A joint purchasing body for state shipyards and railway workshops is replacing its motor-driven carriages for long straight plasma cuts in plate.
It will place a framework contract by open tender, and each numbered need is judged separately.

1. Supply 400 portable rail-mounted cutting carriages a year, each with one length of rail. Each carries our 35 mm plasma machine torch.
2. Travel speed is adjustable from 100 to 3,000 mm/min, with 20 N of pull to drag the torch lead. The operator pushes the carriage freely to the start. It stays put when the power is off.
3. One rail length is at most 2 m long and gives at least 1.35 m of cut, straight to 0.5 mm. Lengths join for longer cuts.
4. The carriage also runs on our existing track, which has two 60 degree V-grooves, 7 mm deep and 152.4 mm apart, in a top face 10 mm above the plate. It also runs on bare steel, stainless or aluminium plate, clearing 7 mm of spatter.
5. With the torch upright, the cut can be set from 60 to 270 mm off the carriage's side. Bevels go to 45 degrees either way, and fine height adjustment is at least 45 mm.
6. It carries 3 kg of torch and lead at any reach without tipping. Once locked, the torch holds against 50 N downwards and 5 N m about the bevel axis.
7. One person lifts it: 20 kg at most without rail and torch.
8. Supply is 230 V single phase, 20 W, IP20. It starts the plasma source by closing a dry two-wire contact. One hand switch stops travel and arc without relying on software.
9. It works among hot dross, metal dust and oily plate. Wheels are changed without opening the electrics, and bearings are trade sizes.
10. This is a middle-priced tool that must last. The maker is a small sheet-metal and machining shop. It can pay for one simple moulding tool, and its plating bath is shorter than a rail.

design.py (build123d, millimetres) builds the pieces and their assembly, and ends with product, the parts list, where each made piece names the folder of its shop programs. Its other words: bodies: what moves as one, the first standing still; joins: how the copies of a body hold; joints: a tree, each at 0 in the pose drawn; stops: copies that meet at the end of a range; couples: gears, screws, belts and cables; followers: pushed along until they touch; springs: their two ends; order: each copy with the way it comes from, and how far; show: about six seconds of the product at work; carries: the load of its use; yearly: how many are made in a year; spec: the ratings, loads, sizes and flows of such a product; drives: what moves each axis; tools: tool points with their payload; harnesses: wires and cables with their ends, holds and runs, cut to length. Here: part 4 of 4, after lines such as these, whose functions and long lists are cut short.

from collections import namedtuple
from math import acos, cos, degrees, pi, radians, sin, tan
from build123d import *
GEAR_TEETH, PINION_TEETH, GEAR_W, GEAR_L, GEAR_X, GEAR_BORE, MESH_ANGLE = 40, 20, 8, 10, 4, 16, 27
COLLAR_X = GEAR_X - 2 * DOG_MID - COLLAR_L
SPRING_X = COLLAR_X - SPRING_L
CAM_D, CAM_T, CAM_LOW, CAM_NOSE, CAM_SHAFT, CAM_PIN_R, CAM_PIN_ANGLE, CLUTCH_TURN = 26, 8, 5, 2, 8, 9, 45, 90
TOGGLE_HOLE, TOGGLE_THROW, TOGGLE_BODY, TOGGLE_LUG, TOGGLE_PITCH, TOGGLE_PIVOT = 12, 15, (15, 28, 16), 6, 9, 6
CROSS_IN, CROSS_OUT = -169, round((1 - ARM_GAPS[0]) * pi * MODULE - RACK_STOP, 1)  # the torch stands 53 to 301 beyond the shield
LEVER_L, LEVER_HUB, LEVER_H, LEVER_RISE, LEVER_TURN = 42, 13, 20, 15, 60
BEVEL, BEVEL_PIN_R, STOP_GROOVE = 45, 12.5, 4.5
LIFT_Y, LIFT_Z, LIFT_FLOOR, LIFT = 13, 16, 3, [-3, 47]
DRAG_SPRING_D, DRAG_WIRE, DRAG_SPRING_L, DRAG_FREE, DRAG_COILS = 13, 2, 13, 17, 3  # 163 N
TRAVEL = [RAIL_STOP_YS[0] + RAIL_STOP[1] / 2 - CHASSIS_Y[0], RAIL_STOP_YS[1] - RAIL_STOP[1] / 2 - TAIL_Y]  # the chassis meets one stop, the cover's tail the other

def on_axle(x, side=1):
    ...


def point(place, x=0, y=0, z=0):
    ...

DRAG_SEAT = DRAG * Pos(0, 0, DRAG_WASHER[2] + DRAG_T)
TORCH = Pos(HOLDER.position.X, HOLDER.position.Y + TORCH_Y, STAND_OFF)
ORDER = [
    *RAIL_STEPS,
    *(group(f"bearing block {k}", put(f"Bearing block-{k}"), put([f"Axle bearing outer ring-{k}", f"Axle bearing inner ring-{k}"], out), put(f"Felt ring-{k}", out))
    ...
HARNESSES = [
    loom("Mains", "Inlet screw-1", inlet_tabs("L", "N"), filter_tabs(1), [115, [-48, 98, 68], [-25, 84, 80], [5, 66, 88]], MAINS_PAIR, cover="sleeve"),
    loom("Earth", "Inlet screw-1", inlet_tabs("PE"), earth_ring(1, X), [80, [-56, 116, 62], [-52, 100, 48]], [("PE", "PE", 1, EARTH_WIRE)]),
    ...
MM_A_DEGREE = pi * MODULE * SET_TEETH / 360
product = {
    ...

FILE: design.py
    "stops": [
        {"joint": "travel", "at": TRAVEL[0], "between": ["Chassis-1", "Rail stop-1"]}, {"joint": "travel", "at": TRAVEL[1], "between": ["Cover-1", "Rail stop-2"]},
        {"joint": "cross", "at": CROSS_IN, "between": ["Arm-1", "Arm key-1"]}, {"joint": "cross", "at": CROSS_OUT, "between": ["Arm-1", "Arm pinion-1"]},
        *({"joint": "bevel", "at": at, "between": ["Stop pin-2", "Holder block-1"]} for at in (-BEVEL, BEVEL)),
        *({"joint": "height", "at": at, "between": ["Height slide-1", "Slide stop screw-1"]} for at in LIFT),
        *({"joint": "clutch", "at": at, "between": ["Stop pin-1", "Cam bracket-1"]} for at in (0, CLUTCH_TURN)),
    ],
    "couples": [
        {"follows": "axle", "drive": "travel", "friction": True, "between": ["Drive wheel-2", "Runner-2"]},
        {"follows": "left idler", "drive": "travel", "friction": True, "between": ["Idler wheel-1", "Runner-1"]},
        {"follows": "right idler", "drive": "travel", "friction": True, "between": ["Idler wheel-2", "Runner-2"]},
        {"follows": "gear", "drive": "axle", "ratio": 1, "between": ["Axle gear-1", "Dog collar-1"]},  # only while the face teeth are in
        {"follows": "motor", "drive": "gear", "ratio": -GEAR_TEETH / PINION_TEETH, "between": ["Motor pinion-1", "Axle gear-1"]},
        {"follows": "arm knob", "drive": "cross", "ratio": 1 / MM_A_DEGREE, "between": ["Arm pinion-1", "Arm-1"]},
        {"follows": "height knob", "drive": "height", "ratio": 1 / MM_A_DEGREE, "between": ["Height pinion-1", "Height slide-1"]},
    ],
    "followers": [{"joint": "fork", "between": ["Clutch fork-1", "Clutch cam-1"], "toward": -1},
                  {"joint": "collar", "between": ["Dog collar-1", "Clutch fork-1"], "toward": -1}],
    "springs": [{"copy": "Clutch spring-1", "from": ["axle", point(on_axle(SPRING_X))], "to": ["collar", point(on_axle(COLLAR_X))]},
                {"copy": "Drag spring-1", "from": ["height knob", point(DRAG_SEAT)], "to": ["height knob", point(DRAG_SEAT, z=DRAG_SPRING_L)]}],
    # 3500 rpm / 140 / 2 on a rolling diameter of 82.8 gives 3250 mm/min. The gearmotor could push 70 N. The axle's 69 N press the flanks with 138 N,
    # so the wheels slip at 21 N on an oily rail (friction 0.15) and at 41 N on a dry one (0.3).
    "drives": [{"joint": "travel", "by": ["Gearmotor-1", "Gearmotor shaft-1"], "rated": 20, "peak": 26, "speed": 50}],
    # The 3 kg are torch and lead together. With them at full reach, 16.4 N m restore against 12.4 N m about the right wheels: a factor of 1.3, or 13 N
    # to spare at the holder. As it stands the factor is 2.0, and at full reach with the torch alone 2.7.
    "tools": [{"on": "Torch nozzle-1", "at": point(TORCH), "payload_kg": 3}],
    "carries": [{"on": ["Torch clamp-1"], "newtons": 30}],
    "harnesses": HARNESSES,
    "order": ORDER,
    "show": [
        {"move": {"height lock": LEVER_TURN}, "seconds": 0.3},
        {"move": {"arm lock": LEVER_TURN, "bevel lock": LEVER_TURN, "torch lock": LEVER_TURN, "height": LIFT[1], "clutch": CLUTCH_TURN}, "seconds": 0.7},
        {"move": {"cross": -125, "bevel": -30, "barrel": -8}, "seconds": 1.2},
        {"move": {"arm lock": 0, "bevel lock": 0, "torch lock": 0, "height": LIFT[0], "clutch": 0, "speed": 90}, "seconds": 0.8},
        {"move": {"direction": -TOGGLE_THROW, "arc": TOGGLE_THROW}, "light": True, "seconds": 0.3},
        {"move": {"travel": -800}, "seconds": 3.5, "steady": True},
        {"move": {"direction": 0, "height": 30}, "seconds": 0.5},
    ],
    "spec": {"grams": 27900, "volts": 230, "watts": 20, "ip": 20,
             "loads": [{"joint": "bevel", "newton_metres": 5}, {"on": "Torch barrel-1", "newtons": 50, "way": [0, 0, -1]}]},
}
